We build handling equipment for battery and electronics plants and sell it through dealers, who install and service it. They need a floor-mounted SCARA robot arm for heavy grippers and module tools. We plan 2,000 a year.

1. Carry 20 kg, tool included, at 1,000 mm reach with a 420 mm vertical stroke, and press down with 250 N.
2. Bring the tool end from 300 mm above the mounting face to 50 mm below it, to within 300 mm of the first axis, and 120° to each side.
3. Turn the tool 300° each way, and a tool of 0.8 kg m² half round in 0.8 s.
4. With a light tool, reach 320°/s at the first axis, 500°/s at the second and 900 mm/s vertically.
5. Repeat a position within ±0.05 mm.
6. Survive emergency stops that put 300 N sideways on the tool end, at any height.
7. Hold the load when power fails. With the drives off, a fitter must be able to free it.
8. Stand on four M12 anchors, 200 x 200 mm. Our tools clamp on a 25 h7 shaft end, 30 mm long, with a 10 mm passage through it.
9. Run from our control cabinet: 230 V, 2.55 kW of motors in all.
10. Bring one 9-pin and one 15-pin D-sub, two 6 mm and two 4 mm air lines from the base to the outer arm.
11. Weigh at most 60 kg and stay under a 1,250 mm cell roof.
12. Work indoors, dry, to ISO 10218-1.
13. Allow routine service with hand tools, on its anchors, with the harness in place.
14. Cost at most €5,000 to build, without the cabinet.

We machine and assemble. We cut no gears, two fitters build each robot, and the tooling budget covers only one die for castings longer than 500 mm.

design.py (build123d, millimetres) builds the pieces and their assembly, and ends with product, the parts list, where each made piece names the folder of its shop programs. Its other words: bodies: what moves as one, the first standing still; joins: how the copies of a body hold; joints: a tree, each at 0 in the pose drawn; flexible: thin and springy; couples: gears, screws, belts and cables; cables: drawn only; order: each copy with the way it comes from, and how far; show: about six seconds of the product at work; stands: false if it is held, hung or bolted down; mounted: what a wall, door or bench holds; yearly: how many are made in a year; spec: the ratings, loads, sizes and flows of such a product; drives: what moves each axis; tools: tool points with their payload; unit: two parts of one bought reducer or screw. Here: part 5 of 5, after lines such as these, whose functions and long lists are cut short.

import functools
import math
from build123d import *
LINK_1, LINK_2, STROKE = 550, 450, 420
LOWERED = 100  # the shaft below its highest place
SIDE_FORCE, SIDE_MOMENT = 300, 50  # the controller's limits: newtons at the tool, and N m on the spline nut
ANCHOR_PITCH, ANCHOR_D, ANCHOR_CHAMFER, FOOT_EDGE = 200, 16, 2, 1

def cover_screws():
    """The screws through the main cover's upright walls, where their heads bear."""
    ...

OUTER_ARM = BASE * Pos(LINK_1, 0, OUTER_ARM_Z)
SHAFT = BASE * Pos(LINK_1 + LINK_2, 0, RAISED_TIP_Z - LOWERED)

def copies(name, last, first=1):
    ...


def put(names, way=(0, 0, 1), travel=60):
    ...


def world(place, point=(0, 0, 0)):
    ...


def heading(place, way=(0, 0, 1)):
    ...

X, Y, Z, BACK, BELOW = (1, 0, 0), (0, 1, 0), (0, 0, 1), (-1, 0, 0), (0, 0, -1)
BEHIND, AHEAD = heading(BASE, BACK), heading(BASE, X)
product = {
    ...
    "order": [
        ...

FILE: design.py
        put("End cap-1", BEHIND, 20), put(copies("End cap screw", 4), BEHIND, 25), put("End cap-2", AHEAD), put(copies("End cap screw", 8, 5), AHEAD),
        put("Access cover-1", Z, 30), put(copies("Access cover screw", 4), Z, 30), put("Access cover-2", BELOW), put(copies("Access cover screw", 8, 5), BELOW),
        # The notch in the main cover is open to the rim and wider than the conduit, so the cover goes on and comes off with the harness in place
        put("Main cover-1", Z, 460), put(copies("Cover top screw", 4)),
        *[put(screw, heading(OUTER_ARM * place)) for screw, place in zip(copies("Cover side screw", 6) + copies("Cover back screw", 4), cover_screws())],
        put("Spline nut cover-1", BELOW, 230), put(copies("Nut cover screw", 3), BELOW, 100),
    ],
    "show": [
        {"move": {"J1": -45, "J2": -70, "J3": LOWERED, "J4": 60}, "seconds": 1.2}, {"move": {"J3": -200}, "seconds": 0.7}, {"move": {"J3": 80}, "seconds": 0.6},
        {"move": {"J1": 60, "J2": 85, "J4": -180}, "seconds": 1.5}, {"move": {"J3": -220}, "seconds": 0.7}, {"move": {"J3": 60}, "seconds": 0.6},
        {"move": {"J1": 0, "J2": 0, "J3": 0, "J4": 0}, "seconds": 1.2},
    ],
    "stands": False,
    "mounted": ["Foot plate-1"],
    "spec": {"grams": 54400, "volts": 230, "watts": 2550, "mates": [["Foot plate-1", f"holes {ANCHOR_PITCH}"]],
             "loads": [{"on": "Shaft-1", "newtons": 250, "way": [0, 0, 1], "at": world(SHAFT)}, {"on": "Shaft-1", "newtons": 200, "way": [0, 0, -1], "at": world(SHAFT)},  # pressing, and the payload's weight
                       *[{"on": "Shaft-1", "newtons": SIDE_FORCE, "way": side, "at": world(SHAFT, (0, 0, z))} for z in (0, LOWERED - STROKE) for side in ([0, 1, 0], AHEAD)]]},  # swinging it here, and an emergency stop fully lowered
}
